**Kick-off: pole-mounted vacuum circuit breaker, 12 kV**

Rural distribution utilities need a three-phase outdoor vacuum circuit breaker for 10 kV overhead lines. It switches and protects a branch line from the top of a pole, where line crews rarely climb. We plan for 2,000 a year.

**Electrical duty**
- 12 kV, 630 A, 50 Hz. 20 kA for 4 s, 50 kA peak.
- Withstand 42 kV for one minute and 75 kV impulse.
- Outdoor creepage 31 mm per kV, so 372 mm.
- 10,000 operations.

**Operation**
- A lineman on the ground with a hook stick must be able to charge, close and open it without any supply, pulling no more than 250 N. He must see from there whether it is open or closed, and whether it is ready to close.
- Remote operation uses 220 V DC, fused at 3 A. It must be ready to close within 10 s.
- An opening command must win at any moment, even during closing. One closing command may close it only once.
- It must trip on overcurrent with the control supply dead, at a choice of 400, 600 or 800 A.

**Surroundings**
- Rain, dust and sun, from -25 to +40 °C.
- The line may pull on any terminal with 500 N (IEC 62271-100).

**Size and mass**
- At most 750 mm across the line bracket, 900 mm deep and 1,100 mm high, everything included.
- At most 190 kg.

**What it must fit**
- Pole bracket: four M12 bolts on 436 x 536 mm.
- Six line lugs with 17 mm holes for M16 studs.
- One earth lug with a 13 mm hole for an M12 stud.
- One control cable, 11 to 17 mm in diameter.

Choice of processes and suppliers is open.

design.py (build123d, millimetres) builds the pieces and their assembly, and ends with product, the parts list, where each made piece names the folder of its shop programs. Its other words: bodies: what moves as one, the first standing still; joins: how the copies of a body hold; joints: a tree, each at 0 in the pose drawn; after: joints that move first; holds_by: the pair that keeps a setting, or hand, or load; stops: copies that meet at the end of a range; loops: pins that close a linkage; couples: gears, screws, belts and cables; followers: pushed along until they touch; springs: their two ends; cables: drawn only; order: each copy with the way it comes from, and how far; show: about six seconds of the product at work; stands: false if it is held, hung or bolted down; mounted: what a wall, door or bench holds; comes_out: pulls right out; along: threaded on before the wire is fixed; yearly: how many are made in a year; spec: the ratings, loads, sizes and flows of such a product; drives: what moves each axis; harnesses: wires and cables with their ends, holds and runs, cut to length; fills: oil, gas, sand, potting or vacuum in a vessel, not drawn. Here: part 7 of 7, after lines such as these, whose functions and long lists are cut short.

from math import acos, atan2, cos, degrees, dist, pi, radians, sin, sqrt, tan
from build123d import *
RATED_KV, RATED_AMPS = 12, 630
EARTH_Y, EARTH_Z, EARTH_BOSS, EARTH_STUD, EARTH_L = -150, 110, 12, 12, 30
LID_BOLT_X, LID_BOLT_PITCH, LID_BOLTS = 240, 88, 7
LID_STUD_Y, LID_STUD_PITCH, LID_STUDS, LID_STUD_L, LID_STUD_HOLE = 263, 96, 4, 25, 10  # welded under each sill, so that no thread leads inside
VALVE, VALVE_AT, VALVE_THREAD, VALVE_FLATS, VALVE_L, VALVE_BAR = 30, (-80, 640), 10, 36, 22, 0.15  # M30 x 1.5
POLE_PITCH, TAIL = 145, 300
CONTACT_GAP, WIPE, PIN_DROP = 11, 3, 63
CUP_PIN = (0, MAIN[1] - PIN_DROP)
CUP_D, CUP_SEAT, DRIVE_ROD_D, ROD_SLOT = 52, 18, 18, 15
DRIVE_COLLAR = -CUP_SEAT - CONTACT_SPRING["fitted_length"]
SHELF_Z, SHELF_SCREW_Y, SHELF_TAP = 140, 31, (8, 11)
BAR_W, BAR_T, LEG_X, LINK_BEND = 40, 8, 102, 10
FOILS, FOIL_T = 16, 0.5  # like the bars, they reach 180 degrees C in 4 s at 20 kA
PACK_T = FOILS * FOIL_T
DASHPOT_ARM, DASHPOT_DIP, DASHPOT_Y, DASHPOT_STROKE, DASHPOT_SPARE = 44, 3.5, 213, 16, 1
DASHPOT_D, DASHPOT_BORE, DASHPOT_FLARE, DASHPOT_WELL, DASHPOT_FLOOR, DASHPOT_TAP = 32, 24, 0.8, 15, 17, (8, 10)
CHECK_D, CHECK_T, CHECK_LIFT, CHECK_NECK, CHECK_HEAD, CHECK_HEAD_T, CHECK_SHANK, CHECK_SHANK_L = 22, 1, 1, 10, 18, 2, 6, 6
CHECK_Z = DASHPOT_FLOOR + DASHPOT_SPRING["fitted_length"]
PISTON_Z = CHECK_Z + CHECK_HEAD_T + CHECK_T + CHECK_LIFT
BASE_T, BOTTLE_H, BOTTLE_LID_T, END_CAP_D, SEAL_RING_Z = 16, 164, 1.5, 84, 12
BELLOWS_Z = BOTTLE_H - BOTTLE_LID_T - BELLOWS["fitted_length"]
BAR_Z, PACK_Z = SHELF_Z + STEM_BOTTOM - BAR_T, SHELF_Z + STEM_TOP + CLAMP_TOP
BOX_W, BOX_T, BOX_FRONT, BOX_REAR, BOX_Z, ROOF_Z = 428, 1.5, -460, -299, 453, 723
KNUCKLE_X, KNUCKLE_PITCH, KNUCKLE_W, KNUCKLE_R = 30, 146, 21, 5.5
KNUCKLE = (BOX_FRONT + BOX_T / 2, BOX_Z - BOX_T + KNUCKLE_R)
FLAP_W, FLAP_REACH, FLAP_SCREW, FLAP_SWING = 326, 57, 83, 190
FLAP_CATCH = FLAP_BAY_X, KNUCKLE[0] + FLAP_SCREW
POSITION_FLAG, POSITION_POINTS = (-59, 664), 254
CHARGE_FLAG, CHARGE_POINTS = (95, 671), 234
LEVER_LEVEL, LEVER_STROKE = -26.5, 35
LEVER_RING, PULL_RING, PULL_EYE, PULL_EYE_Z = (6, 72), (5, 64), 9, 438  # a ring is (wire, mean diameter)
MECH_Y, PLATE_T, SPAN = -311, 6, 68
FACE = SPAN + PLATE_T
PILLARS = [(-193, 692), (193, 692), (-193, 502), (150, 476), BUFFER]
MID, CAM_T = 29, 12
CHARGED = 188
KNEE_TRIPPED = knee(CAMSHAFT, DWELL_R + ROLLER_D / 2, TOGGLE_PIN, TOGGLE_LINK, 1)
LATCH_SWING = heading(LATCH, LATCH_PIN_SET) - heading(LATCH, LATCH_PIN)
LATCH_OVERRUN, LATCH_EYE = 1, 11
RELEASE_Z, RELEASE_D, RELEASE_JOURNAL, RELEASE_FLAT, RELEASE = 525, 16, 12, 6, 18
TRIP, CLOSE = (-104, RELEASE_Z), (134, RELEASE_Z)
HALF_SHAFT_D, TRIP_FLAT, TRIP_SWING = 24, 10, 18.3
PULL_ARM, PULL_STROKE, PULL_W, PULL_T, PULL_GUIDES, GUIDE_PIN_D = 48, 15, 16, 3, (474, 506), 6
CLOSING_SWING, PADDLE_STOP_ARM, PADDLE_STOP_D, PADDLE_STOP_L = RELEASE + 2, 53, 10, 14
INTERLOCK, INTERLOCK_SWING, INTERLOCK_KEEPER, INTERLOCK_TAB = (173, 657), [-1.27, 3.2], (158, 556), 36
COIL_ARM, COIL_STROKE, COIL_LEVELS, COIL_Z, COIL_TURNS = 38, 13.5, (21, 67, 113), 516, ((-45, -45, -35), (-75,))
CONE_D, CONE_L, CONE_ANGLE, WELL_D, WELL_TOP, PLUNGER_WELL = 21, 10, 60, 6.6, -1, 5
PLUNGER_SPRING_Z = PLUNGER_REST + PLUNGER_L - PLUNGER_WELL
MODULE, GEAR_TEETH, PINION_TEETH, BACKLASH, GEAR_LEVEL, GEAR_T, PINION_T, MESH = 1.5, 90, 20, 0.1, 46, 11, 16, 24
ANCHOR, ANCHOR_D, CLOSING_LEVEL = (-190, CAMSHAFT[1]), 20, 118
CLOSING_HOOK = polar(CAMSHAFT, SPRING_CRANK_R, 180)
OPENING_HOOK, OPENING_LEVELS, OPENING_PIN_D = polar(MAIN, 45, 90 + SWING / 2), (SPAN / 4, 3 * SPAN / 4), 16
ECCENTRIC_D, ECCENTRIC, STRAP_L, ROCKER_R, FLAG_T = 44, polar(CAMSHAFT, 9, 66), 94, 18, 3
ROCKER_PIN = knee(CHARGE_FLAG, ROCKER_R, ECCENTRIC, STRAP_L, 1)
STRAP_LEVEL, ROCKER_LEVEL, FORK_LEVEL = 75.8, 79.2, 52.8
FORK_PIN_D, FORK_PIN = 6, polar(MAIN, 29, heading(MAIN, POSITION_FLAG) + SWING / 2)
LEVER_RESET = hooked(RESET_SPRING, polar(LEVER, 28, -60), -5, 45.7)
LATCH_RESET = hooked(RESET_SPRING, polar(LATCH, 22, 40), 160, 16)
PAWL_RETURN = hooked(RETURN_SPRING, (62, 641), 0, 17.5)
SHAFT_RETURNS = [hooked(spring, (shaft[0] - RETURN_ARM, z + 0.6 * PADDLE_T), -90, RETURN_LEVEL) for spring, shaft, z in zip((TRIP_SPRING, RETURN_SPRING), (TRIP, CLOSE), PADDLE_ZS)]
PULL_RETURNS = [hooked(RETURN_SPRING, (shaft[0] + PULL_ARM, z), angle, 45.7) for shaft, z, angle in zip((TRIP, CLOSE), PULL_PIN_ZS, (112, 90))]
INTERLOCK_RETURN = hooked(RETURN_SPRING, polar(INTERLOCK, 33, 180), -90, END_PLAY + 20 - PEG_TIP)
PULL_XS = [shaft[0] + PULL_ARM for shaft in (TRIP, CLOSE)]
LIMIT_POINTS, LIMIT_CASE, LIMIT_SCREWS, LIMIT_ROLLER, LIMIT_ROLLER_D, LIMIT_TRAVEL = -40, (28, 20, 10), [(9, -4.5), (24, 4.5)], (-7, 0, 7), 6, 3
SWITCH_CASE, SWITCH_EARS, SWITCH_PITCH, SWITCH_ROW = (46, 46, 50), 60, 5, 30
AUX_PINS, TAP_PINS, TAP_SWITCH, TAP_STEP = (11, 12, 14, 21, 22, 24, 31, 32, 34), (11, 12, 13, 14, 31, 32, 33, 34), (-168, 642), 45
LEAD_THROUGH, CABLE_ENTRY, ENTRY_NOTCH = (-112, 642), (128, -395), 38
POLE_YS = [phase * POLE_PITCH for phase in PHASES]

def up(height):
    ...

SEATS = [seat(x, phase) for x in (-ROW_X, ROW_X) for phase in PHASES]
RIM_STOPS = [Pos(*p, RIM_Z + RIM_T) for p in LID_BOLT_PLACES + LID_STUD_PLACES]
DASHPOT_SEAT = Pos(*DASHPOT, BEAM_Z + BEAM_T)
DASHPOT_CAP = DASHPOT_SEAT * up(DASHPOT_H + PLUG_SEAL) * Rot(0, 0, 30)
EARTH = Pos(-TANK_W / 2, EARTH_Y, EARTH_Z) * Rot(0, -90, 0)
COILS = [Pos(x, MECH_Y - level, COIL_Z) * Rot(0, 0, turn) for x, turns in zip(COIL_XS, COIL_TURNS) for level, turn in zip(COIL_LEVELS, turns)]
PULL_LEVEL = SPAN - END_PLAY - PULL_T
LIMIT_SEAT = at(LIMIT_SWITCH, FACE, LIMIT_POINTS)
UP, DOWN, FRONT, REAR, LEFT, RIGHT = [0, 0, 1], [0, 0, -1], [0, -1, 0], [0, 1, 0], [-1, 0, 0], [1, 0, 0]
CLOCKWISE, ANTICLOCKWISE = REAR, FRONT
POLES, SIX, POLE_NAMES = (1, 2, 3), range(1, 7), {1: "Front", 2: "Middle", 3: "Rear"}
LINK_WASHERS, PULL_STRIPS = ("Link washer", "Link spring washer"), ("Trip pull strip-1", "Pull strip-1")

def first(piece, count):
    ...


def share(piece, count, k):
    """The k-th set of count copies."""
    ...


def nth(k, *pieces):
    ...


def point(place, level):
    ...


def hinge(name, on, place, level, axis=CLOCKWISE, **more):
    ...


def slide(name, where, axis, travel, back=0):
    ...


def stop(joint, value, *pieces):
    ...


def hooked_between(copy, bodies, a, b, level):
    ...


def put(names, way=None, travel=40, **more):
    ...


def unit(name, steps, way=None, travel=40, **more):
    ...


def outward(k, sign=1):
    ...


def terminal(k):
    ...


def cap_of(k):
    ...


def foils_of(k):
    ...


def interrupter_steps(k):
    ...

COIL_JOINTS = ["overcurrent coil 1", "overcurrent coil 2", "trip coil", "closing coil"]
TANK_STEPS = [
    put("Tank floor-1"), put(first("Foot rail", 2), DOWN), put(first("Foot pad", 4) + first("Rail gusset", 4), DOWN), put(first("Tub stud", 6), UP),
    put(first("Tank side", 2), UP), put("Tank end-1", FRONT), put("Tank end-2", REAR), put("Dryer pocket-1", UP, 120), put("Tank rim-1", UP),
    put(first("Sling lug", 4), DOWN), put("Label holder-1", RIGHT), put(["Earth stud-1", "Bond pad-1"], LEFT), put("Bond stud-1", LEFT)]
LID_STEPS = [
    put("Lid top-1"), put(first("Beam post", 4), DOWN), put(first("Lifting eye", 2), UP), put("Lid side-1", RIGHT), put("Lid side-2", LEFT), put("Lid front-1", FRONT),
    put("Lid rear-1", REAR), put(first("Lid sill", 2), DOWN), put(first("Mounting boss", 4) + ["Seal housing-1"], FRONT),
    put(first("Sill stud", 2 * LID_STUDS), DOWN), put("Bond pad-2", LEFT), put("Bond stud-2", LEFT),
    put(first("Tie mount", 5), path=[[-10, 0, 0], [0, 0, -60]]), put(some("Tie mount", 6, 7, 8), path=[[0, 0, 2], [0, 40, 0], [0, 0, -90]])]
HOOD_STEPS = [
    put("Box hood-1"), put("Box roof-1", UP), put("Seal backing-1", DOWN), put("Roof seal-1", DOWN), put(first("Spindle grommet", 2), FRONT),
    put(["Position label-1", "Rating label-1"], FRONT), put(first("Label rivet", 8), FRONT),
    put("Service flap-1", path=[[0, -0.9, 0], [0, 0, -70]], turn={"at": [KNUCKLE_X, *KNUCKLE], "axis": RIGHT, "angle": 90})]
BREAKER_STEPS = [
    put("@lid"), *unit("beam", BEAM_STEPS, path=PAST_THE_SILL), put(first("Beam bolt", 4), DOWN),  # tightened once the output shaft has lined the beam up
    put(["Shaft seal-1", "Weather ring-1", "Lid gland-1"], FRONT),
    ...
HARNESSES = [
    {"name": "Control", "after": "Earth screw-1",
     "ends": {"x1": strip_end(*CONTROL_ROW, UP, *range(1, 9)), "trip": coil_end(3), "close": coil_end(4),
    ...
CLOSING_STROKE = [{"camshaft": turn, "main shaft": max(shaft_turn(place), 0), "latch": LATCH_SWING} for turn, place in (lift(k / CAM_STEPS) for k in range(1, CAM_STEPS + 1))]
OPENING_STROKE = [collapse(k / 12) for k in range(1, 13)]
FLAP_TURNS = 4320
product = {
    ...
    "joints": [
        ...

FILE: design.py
        *(slide(f"contact {k}", [0, y, SHELF_Z + BOTTLE_H], DOWN, CONTACT_GAP) for k, y in zip(POLES, POLE_YS)),
        slide("dashpot", list(DASHPOT_CAP.position), UP, DASHPOT_STROKE, back=DASHPOT_SPARE),
        slide("check disc", list((DASHPOT_SEAT * up(PISTON_Z - CHECK_LIFT)).position), UP, CHECK_LIFT) | {"on": "dashpot", "holds_by": "load"},  # the oil moves it
        hinge("interlock", "frame", INTERLOCK, PULL_T / 2, ANTICLOCKWISE, range=INTERLOCK_SWING),
        hinge("half shaft", "frame", TRIP, MID, range=[0, TRIP_SWING]),
        hinge("closing shaft", "frame", CLOSE, MID, range=[0, CLOSING_SWING]),
        *(slide(f"{name} pull", point((x, PULL_GUIDES[0]), PULL_LEVEL), DOWN, PULL_STROKE) for name, x in zip(("trip", "closing"), PULL_XS)),
        *(hinge(f"{name} ring", f"{name} pull", (x, PULL_EYE_Z), PULL_LEVEL + PULL_T / 2, slack=True) for name, x in zip(("trip", "closing"), PULL_XS)),
        *(slide(name, list(place.position), UP, COIL_STROKE) for name, place in zip(COIL_JOINTS, COILS)),
        hinge("position pointer", "frame", POSITION_FLAG, SPAN, ANTICLOCKWISE),
        hinge("charge pointer", "frame", CHARGE_FLAG, SPAN),
        hinge("strap", "camshaft", ECCENTRIC, STRAP_LEVEL + FLAG_T / 2),
        slide("limit button", list((LIMIT_SEAT * Pos(LIMIT_ROLLER)).position), list(LIMIT_SEAT.x_axis.direction), LIMIT_TRAVEL),
        hinge("tap knob", "frame", TAP_SWITCH, FACE + SWITCH_ROW, range=[-2 * TAP_STEP, 0], holds_by=["Tap knob-1", "Tap switch-1"]),
        {"name": "flap screw", "type": "screw", "on": "frame", "moves": "flap screw", "at": [*FLAP_CATCH, BOX_Z], "axis": DOWN, "pitch": 0.8,
         "range": [0, FLAP_TURNS], "comes_out": True},
        {"name": "flap", "type": "hinge", "on": "frame", "moves": "flap", "at": [KNUCKLE_X, *KNUCKLE], "axis": LEFT, "range": [0, FLAP_SWING], "after": {"flap screw": FLAP_TURNS},
         "holds_by": "hand"},
    ],
    "loops": [
        {"between": ["toggle", "latch link"], "at": point(KNEE_TRIPPED, MID), "axis": CLOCKWISE},
        *({"between": [f"pole links {k}", f"cup {k}"], "at": [0, y, CUP_PIN[1]], "axis": CLOCKWISE} for k, y in zip(POLES, POLE_YS)),
        {"between": ["strap", "charge pointer"], "at": point(ROCKER_PIN, STRAP_LEVEL + FLAG_T / 2), "axis": CLOCKWISE},
        {"between": ["position pointer", "main shaft"], "type": "slot", "at": point(FORK_PIN, FORK_LEVEL + FLAG_T / 2), "axis": CLOCKWISE,
         "along": [FORK_PIN[0] - POSITION_FLAG[0], 0, FORK_PIN[1] - POSITION_FLAG[1]]},
    ],
    "couples": [{"follows": "pinion", "drive": "camshaft", "ratio": -GEAR_TEETH / PINION_TEETH, "between": ["Pinion-1", "Gear wheel-1"]}],
    "followers": [
        {"joint": "half shaft", "between": ["Trip paddle-1", "Peg 25-1", *first("Push rod", 3)], "toward": -1},
        {"joint": "closing shaft", "between": ["Closing paddle-1", "Peg 25-2", "Push rod-4"], "toward": -1},
        {"joint": "drive pawl", "between": ["Drive pawl-1", "Ratchet wheel-1"], "toward": -1},
        {"joint": "holding pawl", "between": ["Holding pawl-1", "Ratchet wheel-1"], "toward": -1},
        *({"joint": f"contact {k}", "between": nth(k, "Preload washer", "Spring cup"), "toward": 1} for k in POLES),
        {"joint": "dashpot", "between": ["Dashpot piston-1", "Dashpot roller-1"], "toward": 1},
        {"joint": "interlock", "between": ["Interlock lever-1", "Interlock pin-1", "Closing paddle-1"], "toward": 1},
        {"joint": "limit button", "between": ["Limit button-1", "Spring crank-1"], "toward": -1},
    ],
    "stops": [
        *(stop("lever", value, "Lever stop-1", "Rear plate-1") for value in (0, LEVER_STROKE)),
        stop("latch", 0, "Latch-1", "Latch buffer-1"), stop("latch", LATCH_SWING + LATCH_OVERRUN, "Latch stop-1", "Rear plate-1"),
        stop("main shaft", 0, "Output crank-1", "Buffer-1"),
        stop("closing shaft", CLOSING_SWING, "Closing paddle-1", "Paddle stop-1"),
        *(stop(f"contact {k}", CONTACT_GAP, *nth(k, "Moving contact", "Fixed contact")) for k in POLES),
        *(stop(f"{name} pull", value, PULL_STRIPS[k - 1], f"Guide pin-{2 * k}") for k, name in enumerate(("trip", "closing"), 1) for value in (0, PULL_STROKE)),
        *(stop(name, value, *nth(k, piece, "Coil pole")) for k, name in enumerate(COIL_JOINTS, 1) for value, piece in ((0, "Plunger clip"), (COIL_STROKE, "Coil plunger"))),
        stop("dashpot", -DASHPOT_SPARE, "Check pin-1", "Dashpot cylinder-1"), stop("dashpot", DASHPOT_STROKE, "Dashpot piston-1", "Dashpot cap-1"),
        stop("check disc", 0, "Check disc-1", "Check pin-1"), stop("check disc", CHECK_LIFT, "Check disc-1", "Dashpot piston-1"),
        *(stop("interlock", value, "Interlock lever-1", piece) for value, piece in zip(INTERLOCK_SWING, ("Pillar-4", "Guide pin-6"))),
        stop("flap", 0, "Service flap-1", "Box back-1"),
    ],
    "springs": [
        hooked_between("Closing spring-1", ("frame", "camshaft"), ANCHOR, CLOSING_HOOK, CLOSING_LEVEL),
        *(hooked_between(f"Opening spring-{k}", ("frame", "main shaft"), PILLARS[0], OPENING_HOOK, level) for k, level in enumerate(OPENING_LEVELS, 1)),
        hooked_between("Reset spring-1", ("lever", "frame"), *LEVER_RESET),
        hooked_between("Reset spring-2", ("latch", "frame"), *LATCH_RESET),
        *(hooked_between(copy, (body, "frame"), *spring)
          for copy, body, spring in zip(["Trip spring-1", *first("Return spring", 3)], ("half shaft", "closing shaft", "trip pull", "closing pull"), SHAFT_RETURNS + PULL_RETURNS)),
        hooked_between("Return spring-4", ("holding pawl", "drive pawl"), *PAWL_RETURN),
        hooked_between("Return spring-5", ("interlock", "frame"), *INTERLOCK_RETURN),
        {"copy": "Dashpot spring-1", "from": ["frame", list((DASHPOT_SEAT * up(DASHPOT_FLOOR)).position)], "to": ["dashpot", list((DASHPOT_SEAT * up(CHECK_Z)).position)]},
        *({"copy": f"Plunger spring-{k}", "from": [name, list((place * up(PLUNGER_SPRING_Z)).position)], "to": ["frame", list((place * up(WELL_TOP)).position)]}
          for k, (name, place) in enumerate(zip(COIL_JOINTS, COILS), 1)),
        *(spring for k, y in zip(POLES, POLE_YS) for spring in (
            {"copy": f"Contact spring-{k}", "from": [f"contact {k}", [0, y, CUP_PIN[1] + DRIVE_COLLAR]], "to": [f"cup {k}", [0, y, CUP_PIN[1] - CUP_SEAT]]},
            {"copy": f"Bellows-{k}", "from": [f"contact {k}", [0, y, SHELF_Z + BELLOWS_Z]], "to": ["frame", [0, y, SHELF_Z + BOTTLE_H - BOTTLE_LID_T]]},
            *({"copy": foil, "from": ["frame", list((SEATS[k - 1] * Pos(0, BAR_W / 4, (n + 0.5) * FOIL_T - PACK_T - TAIL)).position)],
               "to": [f"contact {k}", [0, y + BAR_W / 4, PACK_Z + (n + 0.5) * FOIL_T]]} for n, foil in enumerate(foils_of(k))))),
    ],
    "drives": [
        {"joint": "camshaft", "by": ["Motor case-1", "Motor shaft-1"], "rated": 50, "peak": 54, "speed": 27, "brake": True},  # 12 N m through 20:90; the brake is the holding pawl
        *({"joint": name, "by": nth(k, "Coil pot", "Coil plunger"), "rated": pull, "peak": peak, "speed": 1000, "brake": False}
          for k, (name, (pull, peak)) in enumerate(zip(COIL_JOINTS, 2 * [(17, 32)] + 2 * [(56, 80)]), 1)),  # mean and most after the free run: 198 turns at 5 A, 6600 turns at 0.45 A
    ],
    # Main circuit, 12 kV 630 A a phase: left collar, bushing rod and pad, foil link, clamp, moving stem, contacts, fixed stem, bar, right pad, bushing rod and collar.
    # Control supply, 220 V DC 3 A, fused in the separate controller. On site its cable takes the place of the plug in the floor's gland,
    # and its cores are pushed into the lower side of the control terminals through the service flap:
    #   1, 2    trip coil, 0.45 A, by way of auxiliary contact 21-24, which is made while the breaker is closed (harness Control);
    #   3 to 6  position signals and counter, by way of contact 31-32-34 (Control);
    #   7       closing coil, 0.45 A, by way of contact 11-12, which is made while the breaker is open, and the relay's break contact 21-22. Once it has closed,
    #           contact 11-14 pulls the relay in, which holds by 13-14 while the command stands: one command closes only once (Control);
    #   8, 9    bridged: its return, and that of a "charged" lamp, by way of limit contact 4-1, which is made once the spring is charged (Motor);
    #   10      motor, 70 W, whose return is limit contact 2-1 (Motor);
    #   11      return of the limit switch and, bridged to 6, of relay and counter;
    #   12      protective earth.
    # Transformer secondaries, 5 A, come through the lid's gland to the CT terminals (Transformers). The outer two feed the overcurrent
    # coils (Overcurrent) and return by the tap switch, which sets the trip to 400, 600 or 800 A and never opens them; it stands at 800.
    # The middle one is bridged unless it is metered, and the star point is earthed once (Star earth).
    # Lid, mechanism and box are earthed to the tank and its stud by the bonding strap.
    "cables": [],
    "harnesses": HARNESSES,
    "fills": [*({"in": f"Fixed end cap-{k}", "of": "vacuum", "litres": 0.5} for k in POLES), {"in": "Dashpot cylinder-1", "of": "silicone oil", "litres": 0.0115}],  # 20 cSt
    "order": [
        *({"group": f"interrupter {k}", "steps": interrupter_steps(k)} for k in POLES),
        {"group": "lid", "steps": LID_STEPS},
        *unit("tank", TANK_STEPS),
        put(first("Phase tub", 3), UP, 570), put(first("Tub washer", 6), UP), put(first("Tub nut", 6), UP), put("Dryer-1", UP, 110),
        put("Lid gasket-1", UP), put(first("Gasket stop", len(RIM_STOPS)), UP),
        *unit("breaker", BREAKER_STEPS, UP, 520),
        put(first("Lid washer", 2 * LID_BOLTS), UP), put(first("Lid bolt", 2 * LID_BOLTS), UP),
        *(put(share("Lid nut", LID_BOLTS, k), path=[[0, 0, -50], [side * 250, 0, 0]]) for k, side in ((1, -1), (2, 1))),
        put(first("Sill washer", 2 * LID_STUDS), DOWN), put(first("Sill nut", 2 * LID_STUDS), DOWN),
        put("Bonding strap-1", LEFT), put(first("Bond washer", 2), LEFT), put(first("Bond nut", 2), LEFT),  # with contact grease
        *unit("hood", HOOD_STEPS, FRONT, 190), put(first("Hood screw", 4) + ["Flap screw-1"], DOWN),
        put(first("Pointer", 2), FRONT), put(first("Pointer washer", 2), FRONT), put(first("Pointer screw", 2), FRONT),
        put(["Lever ring-1", *first("Pull ring", 2)], DOWN),
        *(put(copy, outward(k), 70) for k in SIX  # with contact grease
          for copy in (*nth(k, "Terminal collar", "Terminal washer", "Terminal spring washer", "Terminal nut"), cap_of(k))),
        put("Side label-1", RIGHT), put(first("Label screw", 4), RIGHT), put("Earth washer-1", LEFT), put("Earth washer-2", LEFT), put("Earth nut-1", LEFT),
    ],
    "show": [
        {"move": {"lever": LEVER_STROKE, "lever ring": -LEVER_STROKE, "camshaft": 36}, "seconds": 0.7},  # one stroke by hand
        {"move": {"lever": 0, "lever ring": 0, "camshaft": 30}, "seconds": 0.5},  # the wheel falls back on the holding pawl
        {"move": {"camshaft": CHARGED, "trip coil": COIL_STROKE}, "seconds": 1.6},
        {"move": {"latch": LATCH_SWING, "main shaft": 0}, "seconds": 0.3},  # the knee drops into the cam's hollow, and the latch resets
        {"move": {"trip coil": 0, "closing pull": PULL_STROKE}, "seconds": 0.4},
        *({"move": move, "seconds": 0.04, "steady": True} for move in CLOSING_STROKE),
        {"move": {"camshaft": 360}, "seconds": 0.1, "steady": True},
        {"move": {"closing pull": 0}, "seconds": 0.5},  # the interlock hooks in
        {"move": {"trip pull": PULL_STROKE}, "seconds": 0.4},
        *({"move": move, "seconds": 0.04, "steady": True} for move in OPENING_STROKE),
        {"move": {"trip pull": 0}, "seconds": 0.4},
    ],
    "stands": False,
    "mounted": first("Foot pad", 4),
    "spec": {
        "volts": 1000 * RATED_KV, "amps": RATED_AMPS, "hz": 50, "ka": 20, "bil_kv": 75, "watts_lost": 140, "cooling": "AN",
        "grams": 165000,
        "loads": [{"on": "Bushing rod-5", "newtons": 500, "way": RIGHT, "at": terminal(5)},  # the line's pull on a terminal, IEC 62271-100
                  {"joint": "lever", "newtons": 250}, {"in": "Tank floor-1", "bar": VALVE_BAR}],
        "work": [{"drive": f"{name} pull", "by": "arm", "out": shaft, "travel": RELEASE} for name, shaft in (("trip", "half shaft"), ("closing", "closing shaft"))],
        "mates": [*([f"Bushing rod-{k}", "stud M16", terminal(k), outward(k)] for k in SIX),
                  ["Earth stud-1", "stud M12", list((EARTH * up(EARTH_BOSS)).position), LEFT],
                  ["Box back-1", "gland hole M25", [*CABLE_ENTRY, BOX_Z], DOWN]],
    },
}
